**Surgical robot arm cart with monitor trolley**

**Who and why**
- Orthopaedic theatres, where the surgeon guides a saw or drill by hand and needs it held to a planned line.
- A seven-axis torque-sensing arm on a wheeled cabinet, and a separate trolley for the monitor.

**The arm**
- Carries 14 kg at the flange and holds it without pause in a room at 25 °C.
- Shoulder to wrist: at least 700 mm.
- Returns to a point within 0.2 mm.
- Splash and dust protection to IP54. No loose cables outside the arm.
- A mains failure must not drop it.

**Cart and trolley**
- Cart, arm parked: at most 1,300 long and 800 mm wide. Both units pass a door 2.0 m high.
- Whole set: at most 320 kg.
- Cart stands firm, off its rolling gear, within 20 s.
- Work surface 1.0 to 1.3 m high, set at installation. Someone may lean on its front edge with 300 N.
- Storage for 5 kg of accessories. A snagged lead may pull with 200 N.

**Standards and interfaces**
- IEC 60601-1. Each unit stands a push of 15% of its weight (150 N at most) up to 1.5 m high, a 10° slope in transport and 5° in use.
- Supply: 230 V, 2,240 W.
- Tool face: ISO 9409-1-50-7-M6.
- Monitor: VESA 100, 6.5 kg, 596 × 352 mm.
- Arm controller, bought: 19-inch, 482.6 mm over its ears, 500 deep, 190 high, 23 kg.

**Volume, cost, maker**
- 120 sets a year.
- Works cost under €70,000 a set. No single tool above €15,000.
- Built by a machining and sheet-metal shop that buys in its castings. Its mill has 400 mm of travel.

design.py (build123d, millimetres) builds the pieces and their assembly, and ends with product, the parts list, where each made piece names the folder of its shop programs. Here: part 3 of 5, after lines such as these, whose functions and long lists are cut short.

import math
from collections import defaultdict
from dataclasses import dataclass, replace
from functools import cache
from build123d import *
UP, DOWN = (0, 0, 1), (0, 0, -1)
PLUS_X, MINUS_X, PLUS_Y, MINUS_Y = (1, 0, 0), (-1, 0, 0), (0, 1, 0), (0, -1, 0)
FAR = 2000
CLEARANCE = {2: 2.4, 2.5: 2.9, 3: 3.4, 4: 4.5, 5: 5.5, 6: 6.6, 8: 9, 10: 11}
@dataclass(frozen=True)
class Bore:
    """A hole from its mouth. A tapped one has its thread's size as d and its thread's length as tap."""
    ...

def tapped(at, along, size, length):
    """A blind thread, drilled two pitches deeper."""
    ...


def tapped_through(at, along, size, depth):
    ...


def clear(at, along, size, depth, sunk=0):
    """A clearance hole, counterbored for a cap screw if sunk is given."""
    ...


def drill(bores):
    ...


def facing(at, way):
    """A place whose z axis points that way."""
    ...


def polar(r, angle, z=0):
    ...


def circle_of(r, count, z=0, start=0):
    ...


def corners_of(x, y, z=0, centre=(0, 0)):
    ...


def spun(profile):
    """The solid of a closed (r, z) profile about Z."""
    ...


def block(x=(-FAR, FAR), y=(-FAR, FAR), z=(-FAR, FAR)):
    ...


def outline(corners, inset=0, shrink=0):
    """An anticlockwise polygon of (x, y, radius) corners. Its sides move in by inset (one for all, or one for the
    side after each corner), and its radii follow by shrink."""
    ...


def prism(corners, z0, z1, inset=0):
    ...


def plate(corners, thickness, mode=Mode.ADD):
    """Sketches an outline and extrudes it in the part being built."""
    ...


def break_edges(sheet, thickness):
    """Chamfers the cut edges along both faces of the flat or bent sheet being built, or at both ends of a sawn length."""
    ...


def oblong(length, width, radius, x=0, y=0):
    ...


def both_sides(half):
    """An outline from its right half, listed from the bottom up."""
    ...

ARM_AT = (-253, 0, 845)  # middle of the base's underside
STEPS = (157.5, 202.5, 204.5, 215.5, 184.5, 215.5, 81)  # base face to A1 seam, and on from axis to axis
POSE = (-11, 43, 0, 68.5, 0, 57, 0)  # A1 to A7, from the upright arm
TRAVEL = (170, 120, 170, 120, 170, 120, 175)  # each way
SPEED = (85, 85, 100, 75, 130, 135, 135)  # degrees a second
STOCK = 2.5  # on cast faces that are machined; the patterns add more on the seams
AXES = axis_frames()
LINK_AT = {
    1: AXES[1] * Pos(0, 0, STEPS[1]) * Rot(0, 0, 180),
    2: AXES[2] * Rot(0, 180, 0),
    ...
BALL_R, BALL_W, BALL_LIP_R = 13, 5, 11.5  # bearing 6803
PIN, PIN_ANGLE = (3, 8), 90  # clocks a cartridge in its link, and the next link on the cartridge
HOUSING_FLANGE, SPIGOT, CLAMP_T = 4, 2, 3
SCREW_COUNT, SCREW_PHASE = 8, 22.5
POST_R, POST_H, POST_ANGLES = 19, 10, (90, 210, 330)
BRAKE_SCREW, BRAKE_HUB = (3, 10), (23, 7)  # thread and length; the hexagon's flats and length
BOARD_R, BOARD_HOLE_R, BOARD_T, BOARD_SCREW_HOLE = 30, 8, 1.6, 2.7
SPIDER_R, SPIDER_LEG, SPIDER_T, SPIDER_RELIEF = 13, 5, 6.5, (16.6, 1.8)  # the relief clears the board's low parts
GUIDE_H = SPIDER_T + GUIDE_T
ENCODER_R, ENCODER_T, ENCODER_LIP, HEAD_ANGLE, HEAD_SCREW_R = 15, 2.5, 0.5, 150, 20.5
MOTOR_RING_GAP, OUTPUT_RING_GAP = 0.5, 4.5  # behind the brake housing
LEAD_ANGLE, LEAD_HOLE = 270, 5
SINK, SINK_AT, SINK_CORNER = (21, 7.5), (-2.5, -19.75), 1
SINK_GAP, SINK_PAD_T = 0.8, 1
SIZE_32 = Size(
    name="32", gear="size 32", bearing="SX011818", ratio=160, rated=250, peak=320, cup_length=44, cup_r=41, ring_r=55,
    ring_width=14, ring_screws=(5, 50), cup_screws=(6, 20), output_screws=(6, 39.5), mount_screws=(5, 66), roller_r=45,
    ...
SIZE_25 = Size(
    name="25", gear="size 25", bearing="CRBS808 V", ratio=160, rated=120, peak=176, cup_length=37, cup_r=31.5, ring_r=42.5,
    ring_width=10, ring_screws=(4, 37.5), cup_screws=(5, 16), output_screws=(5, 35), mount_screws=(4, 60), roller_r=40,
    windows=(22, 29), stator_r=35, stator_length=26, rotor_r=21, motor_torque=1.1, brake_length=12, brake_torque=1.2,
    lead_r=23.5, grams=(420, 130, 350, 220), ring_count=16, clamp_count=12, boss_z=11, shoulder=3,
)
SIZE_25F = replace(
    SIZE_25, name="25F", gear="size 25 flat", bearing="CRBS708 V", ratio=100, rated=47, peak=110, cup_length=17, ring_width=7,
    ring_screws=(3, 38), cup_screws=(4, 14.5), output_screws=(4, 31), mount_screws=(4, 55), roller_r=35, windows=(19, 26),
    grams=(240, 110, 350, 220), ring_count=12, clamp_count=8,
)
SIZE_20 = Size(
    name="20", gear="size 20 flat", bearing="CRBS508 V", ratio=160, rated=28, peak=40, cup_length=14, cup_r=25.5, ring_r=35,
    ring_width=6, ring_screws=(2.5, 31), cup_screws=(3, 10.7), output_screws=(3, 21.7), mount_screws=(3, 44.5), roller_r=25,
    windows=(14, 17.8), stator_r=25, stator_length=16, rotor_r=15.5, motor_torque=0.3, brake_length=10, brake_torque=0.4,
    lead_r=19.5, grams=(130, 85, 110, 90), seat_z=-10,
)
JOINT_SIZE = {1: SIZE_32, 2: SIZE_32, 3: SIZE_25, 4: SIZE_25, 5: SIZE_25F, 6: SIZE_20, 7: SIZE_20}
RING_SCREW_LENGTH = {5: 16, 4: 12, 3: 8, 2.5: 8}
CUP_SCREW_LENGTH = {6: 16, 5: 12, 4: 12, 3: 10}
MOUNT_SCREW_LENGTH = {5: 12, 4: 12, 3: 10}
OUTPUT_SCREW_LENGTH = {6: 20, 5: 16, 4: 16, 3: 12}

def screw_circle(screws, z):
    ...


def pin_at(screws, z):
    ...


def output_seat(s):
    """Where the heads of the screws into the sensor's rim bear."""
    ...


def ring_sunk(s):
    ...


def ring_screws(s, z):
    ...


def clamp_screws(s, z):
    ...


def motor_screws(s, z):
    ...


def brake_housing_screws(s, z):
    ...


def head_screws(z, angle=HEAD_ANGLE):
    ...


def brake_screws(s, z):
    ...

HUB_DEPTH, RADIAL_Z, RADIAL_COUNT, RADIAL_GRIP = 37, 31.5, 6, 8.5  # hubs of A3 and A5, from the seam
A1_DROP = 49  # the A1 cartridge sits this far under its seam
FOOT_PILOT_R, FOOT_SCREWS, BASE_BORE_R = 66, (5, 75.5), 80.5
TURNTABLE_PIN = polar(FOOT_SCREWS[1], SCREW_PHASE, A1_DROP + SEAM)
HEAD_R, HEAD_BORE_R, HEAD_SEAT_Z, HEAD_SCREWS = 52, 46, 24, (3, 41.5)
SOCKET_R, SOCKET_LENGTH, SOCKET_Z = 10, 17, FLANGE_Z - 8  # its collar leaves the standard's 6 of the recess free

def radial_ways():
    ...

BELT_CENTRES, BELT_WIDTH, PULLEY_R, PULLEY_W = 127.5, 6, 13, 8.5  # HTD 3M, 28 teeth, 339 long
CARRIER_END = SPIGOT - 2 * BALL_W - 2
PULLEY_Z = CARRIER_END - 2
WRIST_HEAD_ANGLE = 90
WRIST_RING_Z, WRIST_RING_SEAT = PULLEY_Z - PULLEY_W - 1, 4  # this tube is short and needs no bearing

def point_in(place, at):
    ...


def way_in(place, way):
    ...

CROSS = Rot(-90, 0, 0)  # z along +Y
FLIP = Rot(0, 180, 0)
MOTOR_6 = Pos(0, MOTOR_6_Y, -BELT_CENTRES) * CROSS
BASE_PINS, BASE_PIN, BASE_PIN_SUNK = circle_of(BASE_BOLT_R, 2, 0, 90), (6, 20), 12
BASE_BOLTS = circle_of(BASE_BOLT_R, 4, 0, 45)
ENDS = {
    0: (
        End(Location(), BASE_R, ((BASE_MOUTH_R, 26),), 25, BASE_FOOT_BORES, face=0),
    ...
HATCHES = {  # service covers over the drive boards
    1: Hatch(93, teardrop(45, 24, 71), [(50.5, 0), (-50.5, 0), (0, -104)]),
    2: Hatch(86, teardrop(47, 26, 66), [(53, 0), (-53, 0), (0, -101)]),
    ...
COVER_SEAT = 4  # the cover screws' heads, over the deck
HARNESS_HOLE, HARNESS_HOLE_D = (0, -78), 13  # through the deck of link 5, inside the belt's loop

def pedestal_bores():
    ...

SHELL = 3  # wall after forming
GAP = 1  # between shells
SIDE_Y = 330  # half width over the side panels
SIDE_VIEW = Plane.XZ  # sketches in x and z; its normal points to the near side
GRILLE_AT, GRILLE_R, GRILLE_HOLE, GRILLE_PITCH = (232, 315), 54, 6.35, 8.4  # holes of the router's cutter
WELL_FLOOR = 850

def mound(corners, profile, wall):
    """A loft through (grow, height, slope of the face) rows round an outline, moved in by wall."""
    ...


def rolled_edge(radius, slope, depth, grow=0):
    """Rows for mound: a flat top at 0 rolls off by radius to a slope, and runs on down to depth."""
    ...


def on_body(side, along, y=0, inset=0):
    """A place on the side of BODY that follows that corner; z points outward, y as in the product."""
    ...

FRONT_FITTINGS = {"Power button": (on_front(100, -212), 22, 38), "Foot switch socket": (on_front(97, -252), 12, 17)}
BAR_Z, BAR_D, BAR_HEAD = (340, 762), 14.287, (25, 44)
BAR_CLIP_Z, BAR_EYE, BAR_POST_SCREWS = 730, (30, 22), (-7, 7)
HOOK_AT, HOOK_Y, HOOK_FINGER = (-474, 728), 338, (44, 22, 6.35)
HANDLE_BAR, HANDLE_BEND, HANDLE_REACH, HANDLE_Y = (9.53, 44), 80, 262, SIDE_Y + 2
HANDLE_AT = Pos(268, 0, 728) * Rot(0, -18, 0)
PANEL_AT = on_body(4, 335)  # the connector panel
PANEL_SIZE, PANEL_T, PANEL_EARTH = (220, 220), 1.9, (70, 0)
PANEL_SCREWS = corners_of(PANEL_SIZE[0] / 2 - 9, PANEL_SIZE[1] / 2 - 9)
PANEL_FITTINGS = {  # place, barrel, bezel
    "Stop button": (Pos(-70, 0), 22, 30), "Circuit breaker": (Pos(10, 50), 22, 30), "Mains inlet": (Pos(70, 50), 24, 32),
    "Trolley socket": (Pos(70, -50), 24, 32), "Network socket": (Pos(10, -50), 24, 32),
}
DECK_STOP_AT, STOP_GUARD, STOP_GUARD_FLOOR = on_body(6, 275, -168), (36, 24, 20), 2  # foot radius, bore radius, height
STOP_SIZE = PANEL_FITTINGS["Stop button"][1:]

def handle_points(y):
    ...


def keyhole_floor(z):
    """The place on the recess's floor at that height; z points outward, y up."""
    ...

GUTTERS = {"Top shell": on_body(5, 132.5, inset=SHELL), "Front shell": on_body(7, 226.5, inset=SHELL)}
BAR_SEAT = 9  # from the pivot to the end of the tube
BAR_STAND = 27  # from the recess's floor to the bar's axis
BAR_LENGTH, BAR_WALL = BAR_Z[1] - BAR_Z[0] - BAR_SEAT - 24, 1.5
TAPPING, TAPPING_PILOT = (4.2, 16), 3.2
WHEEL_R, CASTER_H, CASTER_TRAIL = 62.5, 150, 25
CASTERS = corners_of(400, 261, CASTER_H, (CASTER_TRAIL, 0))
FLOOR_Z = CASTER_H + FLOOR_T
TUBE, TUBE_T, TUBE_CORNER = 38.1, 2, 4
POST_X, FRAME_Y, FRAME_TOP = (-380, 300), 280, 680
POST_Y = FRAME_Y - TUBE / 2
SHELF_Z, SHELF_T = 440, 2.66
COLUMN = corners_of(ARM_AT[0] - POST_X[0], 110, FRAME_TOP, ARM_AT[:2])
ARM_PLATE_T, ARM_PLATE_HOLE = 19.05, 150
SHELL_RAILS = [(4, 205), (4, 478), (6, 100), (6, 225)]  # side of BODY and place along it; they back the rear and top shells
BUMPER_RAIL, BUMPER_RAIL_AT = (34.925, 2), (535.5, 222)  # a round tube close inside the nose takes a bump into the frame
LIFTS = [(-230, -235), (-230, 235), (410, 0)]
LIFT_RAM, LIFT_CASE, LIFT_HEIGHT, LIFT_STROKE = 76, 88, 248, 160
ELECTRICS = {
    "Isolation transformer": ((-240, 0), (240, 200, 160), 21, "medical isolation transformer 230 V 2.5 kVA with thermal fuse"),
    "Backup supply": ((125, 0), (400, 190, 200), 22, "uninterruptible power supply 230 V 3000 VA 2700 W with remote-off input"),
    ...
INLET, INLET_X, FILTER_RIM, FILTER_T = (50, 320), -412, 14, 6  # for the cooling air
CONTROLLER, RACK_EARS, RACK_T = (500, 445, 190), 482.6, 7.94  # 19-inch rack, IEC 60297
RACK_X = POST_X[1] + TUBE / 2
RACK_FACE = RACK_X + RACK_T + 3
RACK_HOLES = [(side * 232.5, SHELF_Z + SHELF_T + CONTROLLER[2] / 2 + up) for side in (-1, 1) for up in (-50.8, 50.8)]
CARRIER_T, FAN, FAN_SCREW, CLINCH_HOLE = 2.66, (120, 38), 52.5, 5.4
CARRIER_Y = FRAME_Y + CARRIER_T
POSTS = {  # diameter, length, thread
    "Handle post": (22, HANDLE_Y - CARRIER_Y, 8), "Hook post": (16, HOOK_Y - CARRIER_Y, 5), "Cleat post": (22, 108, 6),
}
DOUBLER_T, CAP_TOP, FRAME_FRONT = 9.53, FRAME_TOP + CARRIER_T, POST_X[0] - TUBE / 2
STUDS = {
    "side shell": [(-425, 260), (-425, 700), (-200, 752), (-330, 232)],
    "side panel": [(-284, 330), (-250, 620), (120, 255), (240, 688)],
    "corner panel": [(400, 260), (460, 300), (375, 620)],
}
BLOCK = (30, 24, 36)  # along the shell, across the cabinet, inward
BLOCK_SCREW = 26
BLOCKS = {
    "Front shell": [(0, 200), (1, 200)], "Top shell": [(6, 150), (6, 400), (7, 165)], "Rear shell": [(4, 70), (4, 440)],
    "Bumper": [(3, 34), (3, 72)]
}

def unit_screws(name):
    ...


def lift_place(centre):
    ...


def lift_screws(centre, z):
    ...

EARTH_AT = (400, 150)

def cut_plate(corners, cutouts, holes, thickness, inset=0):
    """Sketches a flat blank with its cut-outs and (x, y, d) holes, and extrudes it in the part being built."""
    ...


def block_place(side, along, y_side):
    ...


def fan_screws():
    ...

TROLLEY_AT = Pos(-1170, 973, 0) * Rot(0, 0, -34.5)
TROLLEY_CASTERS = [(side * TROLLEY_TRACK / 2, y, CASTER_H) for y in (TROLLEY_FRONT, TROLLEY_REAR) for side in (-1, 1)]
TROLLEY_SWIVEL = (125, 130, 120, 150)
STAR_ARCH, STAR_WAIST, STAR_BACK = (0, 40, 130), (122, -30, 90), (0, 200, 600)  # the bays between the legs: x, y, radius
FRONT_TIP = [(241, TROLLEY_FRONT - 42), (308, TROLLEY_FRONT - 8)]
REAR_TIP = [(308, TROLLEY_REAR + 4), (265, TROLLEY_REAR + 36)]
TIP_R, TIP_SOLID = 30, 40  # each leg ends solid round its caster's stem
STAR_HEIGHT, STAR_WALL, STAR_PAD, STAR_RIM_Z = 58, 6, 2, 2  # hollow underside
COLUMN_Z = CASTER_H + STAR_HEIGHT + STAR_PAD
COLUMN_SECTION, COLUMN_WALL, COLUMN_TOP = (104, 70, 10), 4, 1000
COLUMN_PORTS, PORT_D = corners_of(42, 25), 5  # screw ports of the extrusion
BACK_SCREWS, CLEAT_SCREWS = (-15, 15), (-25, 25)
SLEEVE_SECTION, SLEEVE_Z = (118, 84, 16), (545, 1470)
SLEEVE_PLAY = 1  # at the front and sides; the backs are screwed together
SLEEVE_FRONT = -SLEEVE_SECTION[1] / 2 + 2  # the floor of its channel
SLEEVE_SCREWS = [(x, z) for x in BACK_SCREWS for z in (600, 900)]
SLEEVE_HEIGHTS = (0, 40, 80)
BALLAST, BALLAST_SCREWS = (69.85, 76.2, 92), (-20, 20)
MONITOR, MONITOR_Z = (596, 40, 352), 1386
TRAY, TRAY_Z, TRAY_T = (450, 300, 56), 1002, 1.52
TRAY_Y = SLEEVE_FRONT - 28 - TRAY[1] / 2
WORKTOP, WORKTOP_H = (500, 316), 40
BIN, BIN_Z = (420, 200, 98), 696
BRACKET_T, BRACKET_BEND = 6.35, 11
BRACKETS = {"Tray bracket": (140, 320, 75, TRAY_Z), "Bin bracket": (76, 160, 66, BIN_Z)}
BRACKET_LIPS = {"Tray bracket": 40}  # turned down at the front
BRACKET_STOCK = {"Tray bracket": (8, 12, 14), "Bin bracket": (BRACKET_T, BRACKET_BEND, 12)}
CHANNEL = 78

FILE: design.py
REST, REST_SCREWS = (64, 28, 2.66), [(-18, -4), (0, 6), (18, -4)]  # a plate in the channel, which the bin's bracket stands on
REST_Z = BIN_Z - BRACKETS["Bin bracket"][2] - REST[1] / 2
HOOK_Z, HOOK_SCREW_Z, DRIVER_HOLE, CLEAT_Z = 1045, 42, 12, 505


def channelled(width, depth, radius):
    """An extrusion's outline, with a shallow channel in its front."""
    return both_sides(
        [
            (CHANNEL / 2, -depth / 2 + 2, 0.5), (CHANNEL / 2 + 1, -depth / 2, 0.5), (width / 2, -depth / 2, radius),
            (width / 2, depth / 2, radius)
        ]
    )


def star_bores():
    top = STAR_HEIGHT + STAR_PAD + STOCK
    return [
        *[tapped((x, y, 0), UP, 12, 21) for x, y, _ in TROLLEY_CASTERS],
        *[clear((x, y, top), DOWN, 6, 18) for x, y, _ in COLUMN_PORTS],
        *[clear((x, 0, top), DOWN, 8, 18) for x in BALLAST_SCREWS],
        *[tapped_through((0, ANCHOR_Y + y, STAR_HEIGHT), DOWN, 5, STAR_WALL + 0.1) for y in ANCHOR_SCREWS],
    ]


STAR_UNDER = STAR_HEIGHT + STAR_PAD - 12


def star_plan(short=0):
    """The base's outline, with its legs that much shorter."""

    def tip(corners, bays):
        points = [Vector(at) + (Vector(bay[:2]) - Vector(at)).normalized() * short for at, bay in zip(corners, bays)]
        return [(p.X, p.Y, TIP_R) for p in points]

    front, rear = tip(FRONT_TIP, (STAR_ARCH, STAR_WAIST)), tip(REAR_TIP, (STAR_WAIST, STAR_BACK))
    return both_sides([STAR_ARCH, *front, STAR_WAIST, *rear, STAR_BACK])


def star_skin(wall=0, short=0):
    return Pos(0, 0, STAR_HEIGHT) * mound(star_plan(short), rolled_edge(14, 84, STAR_HEIGHT + 3, -20), wall)


def star_bosses(stock=0):
    top = STAR_RIM_Z + STAR_WALL
    return [Pos(x, y) * spun([(0, -stock), (15, -stock), (16, top), (0, top)]) for x, y, _ in TROLLEY_CASTERS]


def star_pad(stock=0):
    pad = oblong(COLUMN_SECTION[0] + 22, COLUMN_SECTION[1] + 30, 16)
    levels = ((STAR_UNDER - stock, 2), (STAR_HEIGHT - 3, 0), (STAR_HEIGHT + STAR_PAD + stock, 2))
    return Solid.make_loft([Pos(0, 0, z) * outline(pad, inset, inset) for z, inset in levels], ruled=True)


def make_trolley_base():
    """Hollow beneath, with a boss for each caster and a pad for the column."""
    with BuildPart() as star:
        add(star_skin() & block(z=(STAR_RIM_Z, FAR)))
        add(star_skin(STAR_WALL, TIP_SOLID), mode=Mode.SUBTRACT)
        add([*star_bosses(), star_pad()])
        drill(star_bores())
    return star.part


def column_void():
    x, y = COLUMN_SECTION[0] / 2 - COLUMN_WALL, COLUMN_SECTION[1] / 2 - COLUMN_WALL - 2
    return both_sides([(x - 13, -y, 2), (x - 13, 11 - y, 5), (x, 11 - y, 2), (x, y - 11, 2), (x - 13, y - 11, 5), (x - 13, y, 2)])


def column_bores():
    back = COLUMN_SECTION[1] / 2
    spots = [(x, z + up, 5) for x, z in SLEEVE_SCREWS for up in SLEEVE_HEIGHTS] + [(x, CLEAT_Z, 6) for x in CLEAT_SCREWS]
    return [tapped_through(at, UP, 6, 22) for at in COLUMN_PORTS] + [
        tapped_through((x, back, z - COLUMN_Z), MINUS_Y, size, 6) for x, z, size in spots
    ]


def make_trolley_column():
    with BuildPart() as column:
        cut_plate(
            channelled(*COLUMN_SECTION), [column_void()], [(x, y, PORT_D) for x, y, _ in COLUMN_PORTS], COLUMN_TOP - COLUMN_Z
        )
        drill(column_bores())
    return column.part


def bracket_screws(name):
    """Into the sleeve as (x, z), and into what it carries as (x, y)."""
    width, reach, drop, top = BRACKETS[name]
    return [(x, top - drop + up) for x in (-18, 18) for up in (10, 30)], [
        (x, SLEEVE_FRONT - out)
        for x in (12 - width / 2, width / 2 - 12)
        for out in (60, reach - (30 if name in BRACKET_LIPS else 15))
    ]


MOUNT_SCREWS = [(side, MONITOR_Z + up) for side in (-1, 1) for up in (-45, 45)]


def sleeve_bores():
    front = [spot for name in BRACKETS for spot in bracket_screws(name)[0]]
    back = SLEEVE_SECTION[1] / 2
    return [
        *[tapped_through((x, SLEEVE_FRONT, z - SLEEVE_Z[0]), PLUS_Y, 5, 6.1) for x, z in front],
        *[tapped_through((x, SLEEVE_FRONT, REST_Z + up - SLEEVE_Z[0]), PLUS_Y, 4, 6.1) for x, up in REST_SCREWS],
        *[tapped_through((side * SLEEVE_SECTION[0] / 2, 0, z - SLEEVE_Z[0]), (-side, 0, 0), 5, 6.1) for side, z in MOUNT_SCREWS],
        *[clear((x, back, z - SLEEVE_Z[0]), MINUS_Y, 5, 7.1) for x, z in SLEEVE_SCREWS],
        *[tapped_through((x, back, HOOK_Z + HOOK_SCREW_Z - SLEEVE_Z[0]), MINUS_Y, 5, 7.1) for x in BACK_SCREWS],
    ]


def sleeve_void():
    width, depth, _ = COLUMN_SECTION
    side, front = width / 2 + SLEEVE_PLAY, -depth / 2 - SLEEVE_PLAY
    return both_sides(
        [(CHANNEL / 2 - 2, front + 2, 0.5), (CHANNEL / 2 - 1, front, 0.5), (side, front, 10), (side, depth / 2, 10)]
    )


def make_column_sleeve():
    with BuildPart() as sleeve:
        length = SLEEVE_Z[1] - SLEEVE_Z[0]
        cut_plate(channelled(*SLEEVE_SECTION), [sleeve_void()], [], length)
        break_edges(sleeve, length)
        drill(sleeve_bores())
    return sleeve.part


def make_sleeve_cap():
    with BuildPart() as cap:
        plate(channelled(*SLEEVE_SECTION), 3)
        add(prism(oblong(105, 68, 10, 0, 0.5), -10, 0))
        add(prism(oblong(100, 63, 8, 0, 0.5), -10, 0), mode=Mode.SUBTRACT)
    return cap.part


def ballast_bores():
    return [tapped((x, 0, BALLAST[2]), DOWN, 8, 16) for x in BALLAST_SCREWS]


def make_ballast():
    with BuildPart() as weight:
        plate(oblong(BALLAST[0], BALLAST[1], 3), BALLAST[2])
        break_edges(weight, BALLAST[2])
        drill(ballast_bores())
    return weight.part


def angle_section(leg_x, leg_y, t, radius):
    """A bent angle with its outside corner at the origin."""
    return [(0, 0, radius + t), (leg_x, 0, 0), (leg_x, t, 0), (t, t, radius), (t, leg_y, 0), (0, leg_y, 0)]


def channel_section(width, height, thickness):
    """A bent channel that stands on its back."""
    t, x = thickness, width / 2
    return both_sides([(x, 0, 2 * t), (x, height, 0), (x - t, height, 0), (x - t, t, t)])


def bracket_plan(name):
    width, reach = BRACKETS[name][:2]
    neck = CHANNEL / 2 - 1
    flare = [(width / 2, -45, 0), (neck, -25, 0)] if width / 2 > neck else []
    return both_sides([(width / 2, -reach, 0 if name in BRACKET_LIPS else 6), *flare, (neck, 0, 0)])


def make_bracket(name):
    """Lies under z = 0, with its leg against y = 0."""
    width, reach, drop, top = BRACKETS[name]
    upright, _ = bracket_screws(name)
    t, bend, _ = BRACKET_STOCK[name]
    section = angle_section(reach, drop, t, bend)
    if lip := BRACKET_LIPS.get(name):
        section[1:3] = [(reach, 0, bend + t), (reach, lip, 0), (reach - t, lip, 0), (reach - t, t, bend)]
    with BuildPart() as bracket:
        add(Plane.YZ.location * Rot(0, 0, 180) * prism(section, -width, width))
        add(prism(bracket_plan(name), -drop, 0), mode=Mode.INTERSECT)
        break_edges(bracket, t)
        drill(clear((x, 0, z - top), MINUS_Y, 5, t) for x, z in upright)
        drill(bracket_bores(name))
    return bracket.part


def bracket_bores(name):
    return [tapped_through((x, y - SLEEVE_FRONT, 0), DOWN, 5, BRACKET_STOCK[name][0]) for x, y in bracket_screws(name)[1]]


def make_bracket_rest():
    with BuildPart() as rest:
        cut_plate(oblong(*REST[:2], 4), [], [(*at, CLEARANCE[4]) for at in REST_SCREWS], REST[2])
    return rest.part


def pan_holes(name, centre_y):
    return [(x, y - centre_y) for x, y in bracket_screws(name)[1]]


BIN_Y = SLEEVE_FRONT - 12 - BIN[1] / 2
PAN_RELIEF = 2 * TRAY_T + 0.8  # open corners


def add_pan(length, width, height):
    """A floor with four walls bent up and open corners."""
    add(Plane.XZ * prism(channel_section(length, height, TRAY_T), PAN_RELIEF - width / 2, width / 2 - PAN_RELIEF))
    add(Plane.YZ * prism(channel_section(width, height, TRAY_T), PAN_RELIEF - length / 2, length / 2 - PAN_RELIEF))


def make_bin():
    with BuildPart() as pan:
        add_pan(*BIN)
        break_edges(pan, TRAY_T)
        drill(clear((x, y, 0), UP, 5, TRAY_T) for x, y in pan_holes("Bin bracket", BIN_Y))
    return pan.part


FASCIA, FASCIA_Z = (396, 64, 2), BIN_Z + 42


def make_bin_fascia():
    with BuildPart() as fascia:
        plate(oblong(*FASCIA[:2], 4), FASCIA[2])
    return fascia.part


TRAY_HEIGHT = TRAY[2] + WORKTOP_H - SHELL
TRAY_STOP = (-TRAY[0] / 2, -TRAY[1] / 2 + 40, 28)
STOP_HOLE, GROMMET_WALL = 22.4, 2
TRAY_PORTS, TRAY_PORT_Z = [(-118, 20), (70, 14), (93, 14), (116, 14)], 28  # x and diameter of the cables through its back
TRAY_FLOOR_PORTS = [(-85, 14), (-108, 14)]
JUNCTION, JUNCTION_Y, JUNCTION_FEET = (310, 56, 46), TRAY_Y + 76, 3  # its feet clear the grommets under it
JUNCTION_BORES = [tapped((side * 140, 0, 0), UP, 5, 12) for side in (-1, 1)]

TRAY_EARTH = (130, 10)
BRICK, BRICK_Y, PLUG = (60, 70, 100), SLEEVE_FRONT - 102, (46, 28, 28)


def tray_floor_holes():
    y = JUNCTION_Y - TRAY_Y
    screws = pan_holes("Tray bracket", TRAY_Y) + [(bore.at[0], y) for bore in JUNCTION_BORES] + [TRAY_EARTH]
    return [(*at, CLEARANCE[5]) for at in screws] + [(x, y, d + 2 * GROMMET_WALL) for x, d in TRAY_FLOOR_PORTS]


def make_case(length, width, height):
    with BuildPart() as case:
        plate(oblong(length, width, 5), height)
    return case.part


def make_junction_box():
    with BuildPart() as box:
        add(prism(oblong(*JUNCTION[:2], 5), JUNCTION_FEET, JUNCTION_FEET + JUNCTION[2]))
        for bore in JUNCTION_BORES:
            plate(oblong(20, JUNCTION[1] - 10, 4, bore.at[0]), JUNCTION_FEET)
        drill(JUNCTION_BORES)
    return box.part


def make_tray():
    with BuildPart() as pan:
        add_pan(*TRAY[:2], TRAY_HEIGHT)
        break_edges(pan, TRAY_T)
        drill(Bore((x, y, 0), UP, d, TRAY_T) for x, y, d in tray_floor_holes())
        drill(Bore((x, TRAY[1] / 2, TRAY_PORT_Z), MINUS_Y, d + 2 * GROMMET_WALL, TRAY_T) for x, d in TRAY_PORTS)
        drill([Bore(TRAY_STOP, PLUS_X, STOP_HOLE, TRAY_T)])
        drill(
            Bore((side * TRAY[0] / 2, y, WORKTOP_SCREW_Z), (-side, 0, 0), 5.5, TRAY_T) for side in (-1, 1) for y in WORKTOP_BLOCKS
        )
    return pan.part


WORKTOP_BLOCKS, WORKTOP_BLOCK_H = (-60, 100), 60
WORKTOP_SCREW_Z = TRAY_HEIGHT - WORKTOP_BLOCK_H + BLOCK[2] - BLOCK_SCREW


@cache
def worktop_skin(wall=0):
    return mound(oblong(*WORKTOP, 40), rolled_edge(14, 76, WORKTOP_H + 8, -6), wall)


def make_work_surface():
    with BuildPart() as top:
        add(worktop_skin() & block(z=(-WORKTOP_H, 1)))
        add(worktop_skin(SHELL), mode=Mode.SUBTRACT)
    return top.part


VESA = corners_of(50, 50)  # VESA 100
MOUNT_T, MOUNT_Y = 1.9, -SLEEVE_SECTION[1] / 2 - 10
MOUNT = (SLEEVE_SECTION[0] + 2 * MOUNT_T, 130, 14 - MOUNT_Y)
VESA_BORES = [tapped((x, 0, z), MINUS_Y, 4, 10) for x, z, _ in VESA]


def make_monitor_bracket():
    with BuildPart() as bracket:
        add(prism(channel_section(MOUNT[0], MOUNT[2], MOUNT_T), -MOUNT[1] / 2, MOUNT[1] / 2))
        drill(clear((x, 0, z), PLUS_Y, 4, MOUNT_T) for x, z, _ in VESA)
        drill(clear((side * MOUNT[0] / 2, -MOUNT_Y, z - MONITOR_Z), (-side, 0, 0), 5, MOUNT_T) for side, z in MOUNT_SCREWS)
    return bracket.part


def make_monitor():
    width, depth, height = MONITOR
    with BuildPart() as monitor:
        add(Plane.XZ * prism(oblong(width, height, 5), depth - 18, depth))
        add(
            Solid.make_loft(
                [
                    Plane.XZ.offset(y) * outline(oblong(width - less, height - less, 20))
                    for y, less in ((0, 150), (depth - 18, 30))
                ]
            )
        )
        add(Plane.XZ * prism(oblong(width - 26, height - 32, 1, 0, 3), depth - 2, depth), mode=Mode.SUBTRACT)
        drill(VESA_BORES)
    return monitor.part


CABLE_HOOK, CABLE_HOOK_T = (122, 50, 56), 4.76  # behind the column
COIL_Y = SLEEVE_SECTION[1] / 2 + 21
ANCHOR, ANCHOR_SEAT, ANCHOR_SCREWS = (20, 48, 26), 14, (-17, 17)  # holds the lead on the base, behind the column's pad
ANCHOR_Y = COIL_Y + TRAY_PORTS[0][1] + 1
PLUG_AT = Pos(-12, COIL_Y + 76, HOOK_Z + CABLE_HOOK_T)
CLEAT = (310, 22)
CLEAT_Y = COLUMN_SECTION[1] / 2 + POSTS["Cleat post"][1]


def make_cable_hook():
    reach, width, height = CABLE_HOOK
    with BuildPart() as hook:
        add(Plane.YZ * prism(channel_section(reach, height, CABLE_HOOK_T), -width / 2, width / 2))
        drill(clear((x, -reach / 2, HOOK_SCREW_Z), PLUS_Y, 5, CABLE_HOOK_T) for x in BACK_SCREWS)
        drill(Bore((x, reach / 2, HOOK_SCREW_Z), MINUS_Y, DRIVER_HOLE, CABLE_HOOK_T) for x in BACK_SCREWS)
    return hook.part


def make_cable_cleat(brushed=True):
    with BuildPart() as cleat:
        plate(oblong(*CLEAT, 6), BRACKET_T)
        if brushed:
            break_edges(cleat, BRACKET_T)
        drill(clear((x, 0, 0), UP, 6, BRACKET_T) for x in CLEAT_SCREWS)
    return cleat.part


def make_lead_anchor():
    """Clamps the trolley's lead to the base."""
    (width, length, height), d = ANCHOR, TRAY_PORTS[0][1]
    with BuildPart() as clamp:
        plate(oblong(width, length, 3), height)
        add(block(y=(-d / 2, d / 2), z=(-1, d)), mode=Mode.SUBTRACT)
        drill(clear((0, y, height), DOWN, 5, height, height - ANCHOR_SEAT) for y in ANCHOR_SCREWS)
    return clamp.part


# ============================================================ where the pieces go, and in what order

PLACES, BODIES = defaultdict(list), defaultdict(list, cabinet=[])
JOINS, JOINTS, COUPLES, DRIVES, STOPS, CABLES = [], [], [], [], [], []
HERE = Location()
WASHER = (4.3, 9, 0.8)  # ISO 7089 M4


class Bench:
    """A sub-assembly: takes pieces in their order, with places and ways in its own frame."""

    def __init__(self, name, frame, body):
        self.name, self.frame, self.body, self.steps = name, frame, body, []

    def place(self, piece, places=HERE, body=None):
        names = []
        for place in places if isinstance(places, list) else [places]:
            PLACES[piece].append(self.frame * place)
            names.append(f"{piece}-{len(PLACES[piece])}")
        BODIES[body or self.body] += names
        return names

    def step(self, names, way=UP, travel=200):
        self.steps.append({"put": names, "from": way_in(self.frame, way), "travel": travel} if self.steps else {"put": names})

    def put(self, piece, places=HERE, way=UP, travel=200, body=None, **joins):
        names = self.place(piece, places, body)
        self.step(names, way, travel)
        for kind, others in joins.items():
            JOINS.extend([name, other, kind] for name in names for other in (others if isinstance(others, list) else [others]))
        return names if isinstance(places, list) else names[0]

    def take(self, other, way=UP, travel=250, path=()):
        self.steps.append({"group": other.name, "steps": other.steps})
        if path:
            self.steps.append({"put": [f"@{other.name}"], "path": [way_in(self.frame, move) for move in path]})
        else:
            self.step([f"@{other.name}"], way, travel)

    def earth_stud(self, at, out, wall):
        """A screw through a sheet from outside, with a ring terminal and a lock nut inside."""
        inward = tuple(-Vector(out))
        self.screws(5, 10, [at], out)
        self.put("Earth lug", facing(at, inward) * Pos(0, 0, wall), inward)
        self.put("Lock nut M5", facing(at, inward) * Pos(0, 0, wall + 1.5), inward)

    def screws(self, size, length, points, way, kind="Cap screw M", path=()):
        names = self.place(f"{kind}{size}x{length}", [facing(at, way) for at in points])
        if path:
            self.steps.append({"put": names, "path": path})
        else:
            self.step(names, way, length + 40)

    def hinge(self, name, on, moves, at=(0, 0, 0), axis=UP, **more):
        JOINTS.append(
            {
                "name": name, "type": "hinge", "on": on, "moves": moves, "at": point_in(self.frame, at),
                "axis": way_in(self.frame, axis), **more
            }
        )

    def bearing(self, z, way, housing, rotor):
        """A 6803 whose outer ring is pressed into the housing; gives its inner ring."""
        outer, inner = self.place("Ball bearing outer ring", Pos(0, 0, z)) + self.place(
            "Ball bearing inner ring", Pos(0, 0, z), rotor
        )
        self.step([outer, inner], way)
        JOINS.append([outer, housing, "press"])
        return inner


def link_body(number):
    return f"link {number}" if number else "cabinet"


def motor_size(s):
    return SIZE_25 if s is SIZE_25F else s


DRIVE_AT = {
    1: AXES[0] * Pos(0, 0, STEPS[0] - A1_DROP),
    **{n: LINK_AT[n - 1] * ENDS[n - 1][1].place * FLIP for n in range(2, 8)},
}
OUTPUT_AT = {1: AXES[1] * Pos(0, 0, -A1_DROP), **{n: LINK_AT[n] * ENDS[n][0].place for n in range(2, 7)}, 7: AXES[7]}
MOTOR_AT = {n: DRIVE_AT[n] * Pos(0, 0, JOINT_SIZE[n].joint_z) for n in DRIVE_AT} | {6: LINK_AT[5] * MOTOR_6}
MOTOR_AT[7] *= Rot(0, 0, 180)  # its plug faces the cover of link 6
BOARD_AT = {n: MOTOR_AT[n] * Pos(0, 0, s.board) * FLIP for n, s in JOINT_SIZE.items()}


def build_motor(n):
    """Housing, frameless motor, shaft, brake and motor encoder; gives the bench and the shaft."""
    s, rotor = motor_size(JOINT_SIZE[n]), f"A{n} rotor"
    bench = Bench(f"A{n} motor", MOTOR_AT[n], link_body(n - 1))
    housing = bench.put(f"Motor housing {s.name}")
    front = bench.bearing(s.bulkhead, DOWN, housing, rotor)
    stator = bench.put(f"Stator {s.name}", way=DOWN, glue=housing)
    shaft = bench.put(f"Motor shaft {s.name}", way=DOWN, body=rotor, press=front)
    magnets = bench.put(f"Rotor {s.name}", way=DOWN, body=rotor, glue=shaft)
    bench.put(f"Brake hub {s.name}", way=DOWN, body=rotor, press=shaft)
    brake = Bench(f"A{n} brake", bench.frame, bench.body)
    lid = brake.put(f"Brake housing {s.name}")
    JOINS.append([brake.bearing(s.brake_end - BALL_W, UP, lid, rotor), shaft, "press"])
    brake.step(brake.place(f"Brake magnet {s.name}") + brake.place(f"Brake disc {s.name}", body=rotor))
    brake.screws(*BRAKE_SCREW, brake_screws(s, s.back), DOWN, kind="Countersunk screw M")
    brake.put("Lead bush", Pos(polar(s.lead_r, LEAD_ANGLE, s.back)), DOWN, press=lid)
    bench.take(brake, DOWN)
    bench.screws(2.5, 8, brake_housing_screws(s, s.motor_end - CLAMP_T), DOWN)
    bench.put("Board post", [Pos(polar(POST_R, angle, s.back)) for angle in POST_ANGLES], DOWN)
    bench.put("Motor encoder ring", Pos(0, 0, s.back - MOTOR_RING_GAP), DOWN, body=rotor, press=shaft)
    # The seal goes in late: while the shaft is pressed in, an anvil backs the front bearing's inner ring through its seat.
    bench.put("Shaft seal", Pos(0, 0, SPIGOT), press=housing)
    bench.put("Encoder head", Pos(0, 0, s.back) * Rot(0, 0, HEAD_ANGLE), DOWN)
    bench.screws(2, 6, head_screws(s.back - 3), DOWN)
    if s is SIZE_32:
        bench.put("Thermal pad", Pos(*SINK_AT, s.board + SINK_GAP), DOWN, glue=lid)
    bench.hinge(rotor, bench.body, rotor)
    g = JOINT_SIZE[n]
    DRIVES.append(
        {"joint": f"A{n}", "by": [stator, magnets], "rated": g.rated, "peak": g.peak, "speed": SPEED[n - 1], "brake": True}
    )
    return bench, shaft


def fit_board(bench, n, encoder=None):
    """Where a tube passes through the board, the hub of its encoder ring gets a bearing, and its cores a guide."""
    bench.frame = BOARD_AT[n]
    bench.put("Drive board")
    if encoder:
        steady, seat = Bench(f"A{n} tube carrier", bench.frame * Pos(0, 0, BOARD_T), bench.body), Pos(0, 0, SPIDER_RELIEF[1])
        carrier = steady.put("Tube carrier")
        rings = steady.place("Tube bearing outer ring", seat) + steady.place("Tube bearing inner ring", seat, link_body(n))
        steady.step(rings, DOWN)
        JOINS.extend([[rings[0], carrier, "press"], [rings[1], encoder, "press"]])
        bench.take(steady)
        bench.put("Cable guide", Pos(0, 0, BOARD_T + SPIDER_T))
    length, top = (16, BOARD_T + GUIDE_H) if encoder else (6, BOARD_T)
    bench.screws(2.5, length, [polar(POST_R, angle, top) for angle in POST_ANGLES], UP)


def build_gear(n):
    """Gear housing with the rigid ring, and the cup on its torque sensor in the crossed-roller bearing."""
    s = JOINT_SIZE[n]
    output = Bench(f"A{n} output", OUTPUT_AT[n], link_body(n))
    sensor = output.put(f"Torque sensor {s.name}")
    output.put(f"Gauge ring {s.name}", glue=sensor)
    output.put("Clocking pin", Pos(pin_at(s.output_screws, s.front_z - PIN[1] / 2)), press=sensor)
    output.put(f"Bearing shim {s.name}")
    rings = output.place(f"Crossed roller inner ring {s.name}") + output.place(
        f"Crossed roller outer ring {s.name}", body=link_body(n - 1)
    )
    output.step(rings)
    output.put(f"Friction shim {s.name}", way=DOWN)
    cup = output.put(f"Flexspline {s.name}", way=DOWN)
    output.screws(s.cup_screws[0], CUP_SCREW_LENGTH[s.cup_screws[0]], screw_circle(s.cup_screws, s.floor_z), UP)
    tube = output.put("Wrist cable tube" if n == 6 else f"Cable tube {s.name}", Pos(0, 0, s.floor_z), DOWN, glue=sensor)
    bench = Bench(f"A{n} cartridge", DRIVE_AT[n], link_body(n - 1))
    bench.put(f"Gear housing {s.name}")
    bench.put(f"Circular spline {s.name}", Pos(0, 0, s.ring_z), DOWN)
    bench.screws(s.ring_screws[0], RING_SCREW_LENGTH[s.ring_screws[0]], ring_screws(s, s.ring_z + ring_sunk(s)), DOWN)
    bench.take(output)
    bench.put(f"Clamp ring {s.name}", Pos(0, 0, s.nose_z))
    bench.screws(3, 8, clamp_screws(s, s.nose_z + CLAMP_T), UP, kind="Countersunk screw M")
    return bench, cup, tube


def build_cartridge(n):
    s = JOINT_SIZE[n]
    bench, cup, tube = build_gear(n)
    if n == 6:
        rear, turning = Bench("A6 input stage", DRIVE_AT[6] * Pos(0, 0, s.joint_z), bench.body), "A6 input"
        carrier = rear.put("Input carrier")
        ring = rear.bearing(CARRIER_END, DOWN, carrier, turning)
        shaft = rear.put("Input shaft", way=DOWN, body=turning, press=ring)
        # The front bearing follows the shaft, pressed by both its rings: until then its seat lets an anvil reach the rear one.
        JOINS.append([rear.bearing(SPIGOT - BALL_W, UP, carrier, turning), shaft, "press"])
        rear.put("Pulley", Pos(0, 0, PULLEY_Z - PULLEY_W), DOWN, body=turning, press=shaft)
        rear.hinge(turning, bench.body, turning)
        track, track_z = "Wrist encoder ring", WRIST_RING_Z
    else:
        (rear, shaft), turning = build_motor(n), f"A{n} rotor"
        track, track_z = "Output encoder ring", s.back - OUTPUT_RING_GAP
    cam = rear.put(f"Wave generator {s.name}", Pos(0, 0, s.ring_z - s.joint_z), body=turning, press=shaft)
    bench.take(rear, DOWN)
    bench.screws(2.5, 8, motor_screws(s, s.joint_z - HOUSING_FLANGE), DOWN)
    # Both rings are absolute: this one tells the motor's turn, and the motor's own gives the fine angle.
    encoder = bench.put(track, Pos(0, 0, s.joint_z + track_z), DOWN, body=link_body(n), press=tube)
    if n == 6:
        bench.put("Tall encoder head", Pos(0, 0, s.joint_z - HOUSING_FLANGE) * Rot(0, 0, WRIST_HEAD_ANGLE), DOWN)
        bench.screws(2, 6, head_screws(s.joint_z - HOUSING_FLANGE - 3, WRIST_HEAD_ANGLE), DOWN)
    else:
        fit_board(bench, n, encoder)
    axis = way_in(AXES[n], UP if n % 2 else PLUS_Y)
    reach = [-TRAVEL[n - 1] - POSE[n - 1], TRAVEL[n - 1] - POSE[n - 1]]
    JOINTS.append(
        {
            "name": f"A{n}", "type": "hinge", "on": bench.body, "moves": link_body(n),
            "at": point_in(DRIVE_AT[n], (0, 0, (s.roller_z + s.nose_z) / 2)), "axis": axis, "range": reach
        }
    )
    hand = round(Vector(axis).dot(Vector(way_in(DRIVE_AT[n], UP))))
    COUPLES.append({"follows": turning, "drive": f"A{n}", "ratio": -hand * s.ratio, "between": [cam, cup], "unit": True})
    return bench


def fit_cover(arm, n):
    hatch, out = HATCHES[n], (0, HATCHES[n].side, 0)
    arm.frame, arm.body = LINK_AT[n], link_body(n)
    arm.put(f"Cover gasket {n}", way=out)
    arm.put(f"Link cover {n}", way=out)
    arm.screws(2.5, 8, hatch.screw_points(COVER_SEAT), out, kind="Cover screw M")


def fit_belt_drive(arm):
    arm.frame, arm.body = LINK_AT[5], link_body(5)
    arm.put("Harness bush", facing((HARNESS_HOLE[0], HATCHES[5].y, HARNESS_HOLE[1]), MINUS_Y), PLUS_Y, press="Link 5-1")
    motor, shaft = build_motor(6)
    pulley = motor.put("Pulley", Pos(0, 0, SPIGOT + 1), body="A6 rotor", press=shaft)
    fit_board(motor, 6)
    arm.frame = MOTOR_AT[6]
    arm.take(motor)
    arm.screws(2.5, 8, motor_screws(SIZE_20, 0), UP)
    belt = arm.place("Wrist belt", Pos(0, -BELT_CENTRES / 2, SPIGOT + 1 + PULLEY_W / 2))
    # The closed belt is looped over both pulleys, then the motor is drawn back in its slots
    arm.steps.append({"put": belt, "in_place": "wound"})
    COUPLES.append({"follows": "A6 rotor", "drive": "A6 input", "between": [pulley, "Pulley-1"], "belt": belt[0]})


def build_arm():
    arm = Bench("arm", AXES[0], "cabinet")
    carrier = arm.put("Arm base")
    arm.put("Pedestal cover")
    arm.screws(3, 8, [b.at for b in pedestal_bores()], UP, kind="Countersunk screw M")
    for n, s in JOINT_SIZE.items():
        arm.frame, arm.body = DRIVE_AT[n], link_body(n - 1)
        arm.put("Clocking pin", Pos(pin_at(s.mount_screws, s.seat_z - PIN[1] / 2)), press=carrier)
        arm.take(build_cartridge(n))
        arm.screws(
            s.mount_screws[0], MOUNT_SCREW_LENGTH[s.mount_screws[0]], screw_circle(s.mount_screws, s.seat_z + HOUSING_FLANGE), UP
        )
        arm.put("Base seal" if n == 1 else f"Seam seal {s.name}", Pos(0, 0, A1_DROP * (n == 1)), press=carrier)
        arm.frame, arm.body = OUTPUT_AT[n], link_body(n)
        link = OUTPUT_AT[n].inverse() * LINK_AT.get(n, OUTPUT_AT[n])
        carrier = arm.put(
            {1: "Turntable", 7: "Wrist flange"}.get(n, f"Output hub {s.name}")
        ) if n % 2 else arm.put(f"Link {n}", link)
        arm.screws(s.output_screws[0], OUTPUT_SCREW_LENGTH[s.output_screws[0]], screw_circle(s.output_screws, output_seat(s)), UP)
        if n in (1, 7):
            at = TURNTABLE_PIN if n == 1 else pin_at(HEAD_SCREWS, HEAD_SEAT_Z)
            arm.put("Clocking pin", Pos(at) * Pos(0, 0, -PIN[1] / 2), press=carrier)
        if n in (1, 3, 5):
            carrier = arm.put(f"Link {n}", link)
        if n == 1:
            arm.screws(5, 16, circle_of(FOOT_SCREWS[1], SCREW_COUNT, s.free_z), DOWN)
        if n in (3, 5):
            for angle, _ in radial_ways():
                out = polar(1, angle)
                arm.put("Fitted screw", facing(polar(s.body_r + 1 + RADIAL_GRIP, angle, RADIAL_Z), out), out, 60)
    head = Bench("flange head", AXES[7], link_body(7))
    head.put("Tool flange")
    head.put("Media socket", Pos(0, 0, SOCKET_Z))
    head.put(f"Panel nut M{2 * SOCKET_R}", Pos(0, 0, HEAD_SEAT_Z) * FLIP, DOWN)
    arm.take(head)
    arm.screws(3, 10, screw_circle(HEAD_SCREWS, HEAD_SEAT_Z + 4.5), UP)
    fit_belt_drive(arm)
    for n in HATCHES:
        fit_cover(arm, n)
    return arm


def fit_casters(bench, points, angles, kind):
    for k, (at, angle) in enumerate(zip(points, angles), 1):
        name = f"{kind.lower()} caster {k}"
        caster, axle = Bench(
            name, bench.frame * Pos(at) * Rot(0, 0, angle), bench.body
        ), Pos(-CASTER_TRAIL, 0, WHEEL_R - CASTER_H)
        parts = caster.place(f"{kind} caster stem") + caster.place(f"{kind} caster body", body=f"{name} swivel")
        wheels = caster.place(f"{kind} caster wheels", axle * CROSS, f"{name} wheel")
        parts += wheels + caster.place(f"{kind} hub cap", [axle * CROSS, axle * CROSS * FLIP], f"{name} wheel")
        caster.hinge(f"{name} swivel", bench.body, f"{name} swivel")
        caster.hinge(f"{name} wheel", f"{name} swivel", f"{name} wheel", tuple(axle.position), PLUS_Y)
        bench.step(parts, DOWN)


def weld_frame():
    frame = Bench("frame", HERE, "cabinet")
    floor = frame.put("Floor plate", Pos(0, 0, CASTER_H))
    posts = {
        (x, side): frame.put("Frame post", Pos(x, side * POST_Y, FLOOR_Z) * Rot(0, 0, -90 * side), weld=floor)
        for x in POST_X
        for side in (-1, 1)
    }
    rails = {}
    for top in (SHELF_Z, FRAME_TOP):
        for side in (-1, 1):
            place = Pos(POST_X[0] + TUBE / 2, side * POST_Y, top - TUBE / 2) * Rot(0, 90, 0)
            rails[top, side] = frame.put("Side rail", place, (0, side, 0), weld=[posts[x, side] for x in POST_X])
        if top == SHELF_Z:
            frame.put("Shelf", Pos(50, 0, top), travel=400, weld=[rails[top, side] for side in (-1, 1)])
    cross = {}
    for x in (*POST_X, COLUMN[-1][0]):
        ends = [posts.get((x, side), rails[FRAME_TOP, side]) for side in (-1, 1)]
        cross[x] = frame.put("Cross rail", Pos(x, TUBE / 2 - POST_Y, FRAME_TOP - TUBE / 2) * CROSS, weld=ends)
    columns = [frame.put("Column post", Pos(at), weld=cross[at[0]]) for at in COLUMN]
    frame.put("Arm plate", Pos(ARM_AT) * Pos(0, 0, -ARM_PLATE_T), weld=columns)
    caps = {(x, side): frame.put("Post cap", Pos(x, side * POST_Y, FRAME_TOP), weld=post) for (x, side), post in posts.items()}
    carriers = []
    for side in (-1, 1):
        strip = Plane(origin=(RACK_X, side * 244.5, SHELF_Z + SHELF_T + CONTROLLER[2] / 2), x_dir=(0, side, 0), z_dir=PLUS_X)
        frame.put("Rack strip", strip.location, PLUS_X, weld=posts[POST_X[1], side])
        outside, inside = (
            SIDE_VIEW.offset(y).location for y in ((FRAME_Y, FRAME_Y - DOUBLER_T) if side < 0 else (-CARRIER_Y, -FRAME_Y))
        )
        carriers.append(frame.put("Side carrier", outside, (0, side, 0), weld=[posts[x, side] for x in POST_X]))
        frame.put("Handle plate", inside, weld=[carriers[-1], caps[POST_X[1], side]])
        if side < 0:
            frame.put("Hook plate", inside, weld=[carriers[-1], posts[POST_X[0], side]])
    for spot in SHELL_RAILS:
        place = on_body(*spot, -FRAME_Y, SHELL + GAP + TUBE / 2)
        frame.put("Shell rail", place * CROSS, way_in(place, UP), weld=carriers)
    frame.put("Bumper rail", Pos(BUMPER_RAIL_AT[0], -FRAME_Y, BUMPER_RAIL_AT[1]) * CROSS, PLUS_X, weld=carriers)
    return frame


def fit_fittings(bench, fittings, frame, wall):
    for name, (place, barrel, _) in fittings.items():
        out = way_in(frame * place, UP)
        bench.put(name, frame * place, out)
        bench.put(f"Panel nut M{barrel}", frame * place * Pos(0, 0, -wall) * FLIP, tuple(-Vector(out)))


def shell_bench(name):
    """A front, top or rear shell with its bonded blocks; gives the bench and the screws' places."""
    bench = Bench(name.lower(), HERE, "cabinet")
    shell, screws = bench.put(name), {-1: [], 1: []}
    for spot in BLOCKS[name]:
        places = [block_place(*spot, side) for side in screws]
        bench.put("Front block" if spot[0] < 2 else "Shell block", places, way_in(places[0], DOWN), glue=shell)
        for side, place in zip(screws, places):
            screws[side].append(point_in(place, (0, BLOCK[1] / 2 + CARRIER_T, -BLOCK_SCREW)))
    if name in GUTTERS:
        bench.put("Gutter seal", GUTTERS[name], way_in(GUTTERS[name], DOWN), glue=shell)
    return bench, screws


def fit_tracker_bar(front):
    front.frame = keyhole_floor(BAR_Z[0])
    clip = BAR_CLIP_Z - BAR_Z[0]
    front.put("Bar post")
    front.put("Washer M4", [Pos(0, y, -SHELL) * FLIP for y in BAR_POST_SCREWS], DOWN)
    front.screws(4, 12, [(0, y, -SHELL - WASHER[2]) for y in BAR_POST_SCREWS], DOWN)
    front.put("Bar clip", Pos(0, clip))
    front.screws(4.2, 13, [(0, clip, -SHELL)], DOWN, kind="Tapping screw ")
    bar = Bench("tracker bar", front.frame * Pos(0, 0, BAR_STAND), "cabinet")
    eye = bar.put("Bar eye")
    tube = bar.put("Tracker bar", Pos(0, BAR_SEAT) * CROSS, PLUS_Y, weld=eye)
    bar.put("Bar head", Pos(0, BAR_SEAT + BAR_LENGTH) * CROSS, PLUS_Y, weld=tube)
    front.take(bar, path=[(0, 23, 0), (0, 0, 120)])
    front.put("Wing knob", Pos(0, 0, BAR_STAND + BAR_EYE[1] / 2))


def fit_shell(cabinet, name, way):
    bench, screws = shell_bench(name)
    if name == "Front shell":
        fit_fittings(bench, FRONT_FITTINGS, HERE, SHELL)
        fit_tracker_bar(bench)
    if name == "Top shell":
        bench.put("Stop guard", DECK_STOP_AT, way_in(DECK_STOP_AT, UP))
        fit_fittings(bench, {"Stop button": (Pos(0, 0, STOP_GUARD_FLOOR), *STOP_SIZE)}, DECK_STOP_AT, STOP_GUARD_FLOOR + SHELL)
    if name == "Rear shell":
        bench.frame = PANEL_AT
        bench.put("Connector panel")
        fit_fittings(bench, PANEL_FITTINGS, Pos(0, 0, PANEL_T), PANEL_T + SHELL)
        bench.screws(4, 12, [(x, y, PANEL_T) for x, y, _ in PANEL_SCREWS], UP)
        for name, depth in (("Washer M4", SHELL), ("Lock nut M4", SHELL + WASHER[2])):
            bench.put(name, [Pos(x, y, -depth) * FLIP for x, y, _ in PANEL_SCREWS], DOWN, 60)
        bench.earth_stud((*PANEL_EARTH, PANEL_T), UP, PANEL_T)
    under_rail = [way_in(on_body(3, 0), (0, 0, 45)), (400, 0, 0)]
    cabinet.take(bench, way, 400, under_rail if name == "Bumper" else ())
    for side, points in screws.items():
        cabinet.screws(*TAPPING, points, (0, side, 0), kind="Tapping screw ")


def fit_side(cabinet, side, hand):
    out, inward = (0, side, 0), (0, -side, 0)
    spots = [spot for spots in STUDS.values() for spot in spots]
    carrier = f"Side carrier-{1 if side < 0 else 2}"
    grommets = dict(
        zip(spots, cabinet.put("Stud grommet", [facing((x, side * CARRIER_Y, z), inward) for x, z in spots], out, snap=carrier))
    )
    for part, spots in STUDS.items():
        bench = Bench(f"{hand.lower()} {part}", HERE, "cabinet")
        shell = bench.put(f"{hand} {part}")
        studs = bench.put("Ball stud", [facing((x, side * (SIDE_Y - SHELL), z), inward) for x, z in spots], inward, glue=shell)
        JOINS.extend([stud, grommets[spot], "snap"] for stud, spot in zip(studs, spots))
        cabinet.take(bench, out)


def fit_unit(cabinet, name):
    centre = ELECTRICS[name][0]
    way_out = [*[(0, -centre[1], 0)] * bool(centre[1]), (-1000, 0, 0)]
    cabinet.steps.append({"put": cabinet.place(name, Pos(*centre, FLOOR_Z)), "path": [(0, 0, 18), *way_out]})
    seats = [(x + centre[0], y + centre[1], FLOOR_Z + 3) for x, y, _ in unit_screws(name)]
    cabinet.screws(5, 12, seats, UP, path=[(0, 0, 215), *way_out])

def build_cabinet():
    cabinet = Bench("cabinet", HERE, "cabinet")
    cabinet.take(weld_frame())
    for k, side in enumerate((-1, 1), 1):
        seats = [facing((x, side * FRAME_Y, z), (0, -side, 0)) for x, z, _ in fan_screws()]
        cabinet.put("Clinch nut M4", seats, (0, -side, 0), press=f"Side carrier-{k}")
    fit_casters(cabinet, CASTERS, [0] * 4, "Cabinet")
    for name in ("Foot contactor", "Foot driver", "Network switch", "Low-voltage supply", "Navigation computer"):
        fit_unit(cabinet, name)
    for k, centre in enumerate(LIFTS, 1):
        place, foot = lift_place(centre), f"foot {k}"
        unit = cabinet.place("Lift housing", place) + cabinet.place("Lift ram", place, foot)
        cabinet.step(unit, DOWN, 450)
        way_out = [(0, 0, 120), *[(0, -centre[1], 0)] * bool(centre[1]), (-750 - centre[0], 0, 0)]
        cabinet.screws(8, 25, lift_screws(centre, FLOOR_Z), UP, path=way_out)
        JOINTS.append(
            {
                "name": foot, "type": "slide", "on": "cabinet", "moves": foot, "at": (*centre, FLOOR_Z), "axis": DOWN,
                "range": [0, LIFT_STROKE]
            }
        )
        STOPS.extend({"joint": foot, "at": end, "between": unit[::-1]} for end in (0, LIFT_STROKE))
        DRIVES.append({"joint": foot, "by": unit, "rated": 2000, "peak": 3000, "speed": 10, "brake": True})
    for name in ("Backup supply", "Isolation transformer"):
        fit_unit(cabinet, name)
    cabinet.put("Dust filter", Pos(INLET_X, 0, CASTER_H - FILTER_T), DOWN, magnet="Floor plate-1")
    cabinet.put("Earth lug", Pos(*EARTH_AT, FLOOR_Z))
    cabinet.screws(5, 12, [(*EARTH_AT, FLOOR_Z + 1.5)], UP)
    for side in (-1, 1):
        out, inward = (0, side, 0), (0, -side, 0)
        seat = Plane(origin=(GRILLE_AT[0], side * CARRIER_Y, GRILLE_AT[1]), x_dir=PLUS_X, z_dir=out).location
        fan = cabinet.put("Fan", seat, out)
        cabinet.screws(4, 45, [(x, side * (CARRIER_Y + FAN[1]), z) for x, z, _ in fan_screws()], out)
        cabinet.put("Fan gasket", seat * Pos(0, 0, FAN[1]), out, glue=fan)
        cabinet.put("Handle post", [facing(at, out) for at in handle_points(side * CARRIER_Y)], out)
        cabinet.screws(8, 25, handle_points(side * (FRAME_Y - DOUBLER_T)), inward)
    hook = lambda y: (HOOK_AT[0], -y, HOOK_AT[1])
    cabinet.put("Hook post", facing(hook(CARRIER_Y), MINUS_Y), MINUS_Y)
    cabinet.screws(5, 20, [hook(FRAME_Y - DOUBLER_T)], PLUS_Y)
    cabinet.put("Controller", Pos(RACK_X + RACK_T, 0, SHELF_Z + SHELF_T), PLUS_X, 800)
    cabinet.screws(6, 10, [(RACK_FACE, y, z) for y, z in RACK_HOLES], PLUS_X)
    fit_shell(cabinet, "Top shell", UP)
    cabinet.put("Pedestal gasket", Pos(*ARM_AT[:2], WELL_FLOOR), glue="Top shell-1")
    for name, (x, y, _) in zip(("Dowel pin", "Diamond pin"), BASE_PINS):
        cabinet.put(name, Pos(ARM_AT) * Pos(x, y, -BASE_PIN_SUNK), press="Arm plate-1")
    cabinet.take(build_arm())
    cabinet.screws(10, 35, [point_in(Pos(ARM_AT), (x, y, -ARM_PLATE_T)) for x, y, _ in BASE_BOLTS], DOWN)
    for name, way in (("Front shell", MINUS_X), ("Bumper", PLUS_X), ("Rear shell", PLUS_X)):
        fit_shell(cabinet, name, way)
    fit_side(cabinet, -1, "Left")
    fit_side(cabinet, 1, "Right")
    cabinet.put("Drape hook", SIDE_VIEW.offset(HOOK_Y).location * Pos(HOOK_AT), MINUS_Y)
    cabinet.screws(5, 16, [hook(HOOK_Y + HOOK_FINGER[2])], MINUS_Y, kind="Countersunk screw M")
    cabinet.put("Push handle", HANDLE_AT, PLUS_X, 400)
    for side in (-1, 1):
        cabinet.screws(8, 25, handle_points(side * (HANDLE_Y + HANDLE_BAR[0])), (0, side, 0), kind="Countersunk screw M")
    return cabinet


def build_trolley():
    trolley = Bench("trolley", TROLLEY_AT, "trolley")
    trolley.put("Trolley base", Pos(0, 0, CASTER_H))
    fit_casters(trolley, TROLLEY_CASTERS, TROLLEY_SWIVEL, "Trolley")
    under, back = CASTER_H + STAR_UNDER, SLEEVE_SECTION[1] / 2
    trolley.put("Ballast block", Pos(0, 0, under - BALLAST[2]), DOWN)
    trolley.screws(8, 25, [(x, 0, COLUMN_Z) for x in BALLAST_SCREWS], UP)
    anchor = Pos(0, ANCHOR_Y, CASTER_H + STAR_HEIGHT)
    trolley.put("Lead anchor", anchor)
    trolley.screws(5, 20, points_in(anchor, *((0, y, ANCHOR_SEAT) for y in ANCHOR_SCREWS)), UP)
    trolley.put("Trolley column", Pos(0, 0, COLUMN_Z))
    trolley.screws(6, 30, [(x, y, under) for x, y, _ in COLUMN_PORTS], DOWN)
    sleeve = trolley.put("Column sleeve", Pos(0, 0, SLEEVE_Z[0]), travel=600)
    trolley.screws(5, 12, [(x, back, z) for x, z in SLEEVE_SCREWS], PLUS_Y)
    trolley.put("Sleeve cap", Pos(0, 0, SLEEVE_Z[1]), glue=sleeve)
    roots = [facing((x, COLUMN_SECTION[1] / 2, CLEAT_Z), PLUS_Y) for x in CLEAT_SCREWS]
    trolley.put("Set screw M6x16", [root * Pos(0, 0, 10) for root in roots], PLUS_Y)
    trolley.put("Cleat post", roots, PLUS_Y)
    trolley.put("Cable cleat", Pos(0, CLEAT_Y, CLEAT_Z) * CROSS, PLUS_Y)
    trolley.screws(6, 16, [(x, CLEAT_Y + BRACKET_T, CLEAT_Z) for x in CLEAT_SCREWS], PLUS_Y)
    trolley.put("Cable hook", Pos(0, back + CABLE_HOOK[0] / 2, HOOK_Z), PLUS_Y)
    trolley.screws(5, 12, [(x, back + CABLE_HOOK_T, HOOK_Z + HOOK_SCREW_Z) for x in BACK_SCREWS], PLUS_Y)
    trolley.put("Bracket rest", Pos(0, SLEEVE_FRONT, REST_Z) * Plane.XZ.location, MINUS_Y)
    trolley.screws(4, 8, [(x, SLEEVE_FRONT - REST[2], REST_Z + up) for x, up in REST_SCREWS], MINUS_Y)
    for name, pan, y in (("Bin bracket", "Bin", BIN_Y), ("Tray bracket", "Tray", TRAY_Y)):
        top, (upright, level) = BRACKETS[name][3], bracket_screws(name)
        trolley.put(name, Pos(0, SLEEVE_FRONT, top), MINUS_Y)
        t, _, length = BRACKET_STOCK[name]
        trolley.screws(5, length, [(x, SLEEVE_FRONT - t, z) for x, z in upright], MINUS_Y)
        trolley.put(pan, Pos(0, y, top), MINUS_Y, 400)
        trolley.screws(5, 8, [(*at, top + TRAY_T) for at in level], UP)
    trolley.put("Bin fascia", Pos(0, BIN_Y - BIN[1] / 2, FASCIA_Z) * Plane.XZ.location, MINUS_Y, glue="Bin-1")
    fit_fittings(trolley, {"Stop button": (facing(TRAY_STOP, MINUS_X), *STOP_SIZE)}, Pos(0, TRAY_Y, TRAY_Z), TRAY_T)
    for x, d in TRAY_FLOOR_PORTS:
        trolley.put(f"Cable grommet {d}", Pos(x, JUNCTION_Y, TRAY_Z), DOWN, 20, snap="Tray-1")
    for x, d in TRAY_PORTS:
        trolley.put(
            f"Cable grommet {d}", facing((x, TRAY_Y + TRAY[1] / 2, TRAY_Z + TRAY_PORT_Z), MINUS_Y), PLUS_Y, 20, snap="Tray-1"
        )
    trolley.earth_stud((TRAY_EARTH[0], TRAY_Y + TRAY_EARTH[1], TRAY_Z), DOWN, TRAY_T)
    trolley.put("Junction box", Pos(0, JUNCTION_Y, TRAY_Z + TRAY_T))
    trolley.screws(5, 10, [(bore.at[0], JUNCTION_Y, TRAY_Z) for bore in JUNCTION_BORES], DOWN)
    trolley.put("Monitor supply", Pos(0, BRICK_Y, BIN_Z + TRAY_T), travel=110, rests="Bin-1")
    trolley.put("Trolley plug", PLUG_AT, rests="Cable hook-1")
    lid = Bench("work surface", TROLLEY_AT * Pos(0, TRAY_Y, TRAY_Z + TRAY_HEIGHT), "trolley")
    surface, x = lid.put("Work surface", Pos(0, 0, SHELL + 0.05)), TRAY[0] / 2 - TRAY_T - BLOCK[1] / 2
    lid.put(
        "Worktop block", [Pos(side * x, y) * Rot(0, 0, -90 * side) for side in (-1, 1) for y in WORKTOP_BLOCKS], DOWN,
        glue=surface
    )
    trolley.take(lid, travel=500)
    screen = Bench("monitor", TROLLEY_AT * Pos(0, MOUNT_Y, MONITOR_Z), "trolley")
    screen.put("Monitor")
    screen.put("Monitor bracket", way=PLUS_Y)
    screen.screws(4, 10, [(x, MOUNT_T, z) for x, z, _ in VESA], PLUS_Y)
    trolley.take(screen, MINUS_Y)
    for side in (-1, 1):
        trolley.screws(
            *TAPPING, [(side * TRAY[0] / 2, TRAY_Y + y, TRAY_Z + WORKTOP_SCREW_Z) for y in WORKTOP_BLOCKS], (side, 0, 0),
            kind="Tapping screw "
        )
        trolley.screws(5, 10, [(side * MOUNT[0] / 2, 0, z) for hand, z in MOUNT_SCREWS if hand == side], (side, 0, 0))
    # The trolley rolls anywhere on its own casters
    JOINTS.append(
        {
            "name": "trolley", "type": "slide", "on": "cabinet", "moves": "trolley", "at": tuple(TROLLEY_AT.position),
            "axis": way_in(TROLLEY_AT, MINUS_X), "range": [0, 500], "loose": True
        }
    )
    return trolley


# ============================================================ cables

# The arm's harness is loose PTFE cores, which twist in the tubes and fill a quarter of the fullest
BRANCHES = [(1,), (2,), (3, 4), (5, 6, 7)]  # the joints on each fused 48 V pair of 1.5 mm2
POLES = {-1: "red", 1: "black"}  # by their side of the guide
BUS_COLOUR, TOOL_COLOUR = "#7a4fa0", "white"  # the bus with the torque-off line; the lead of the tool's socket
PHASE_LEAD_D, WINDING_LEAD_D = 1.3, 0.8
BEND = 3.1  # radius, times the diameter


def via(body, frame, at, way):
    return [body, point_in(frame, at), way_in(frame, way)]


def cable(d, *through, finish="black rubber"):
    CABLES.append({"d": d, "finish": finish, "through": list(through)})


def rounded(body, corners, radius):
    """The points and headings of a way through corners that are rounded."""
    points = [Vector(corner) for corner in corners]
    ways = [(b - a).normalized() for a, b in zip(points, points[1:])]
    marks = [(points[0], ways[0])]
    for corner, a, b in zip(points[1:], ways, ways[1:]):
        leg = radius * math.tan(math.radians(a.get_angle(b)) / 2)
        marks += [(corner - a * leg, a), (corner + b * leg, b)]
    marks.append((points[-1], ways[-1]))
    kept = marks[:1] + [mark for before, mark in zip(marks, marks[1:]) if (mark[0] - before[0]).dot(mark[1]) > 0.5]
    return [[body, tuple(point), tuple(way)] for point, way in kept]


def points_in(frame, *points):
    return [point_in(frame, at) for at in points]
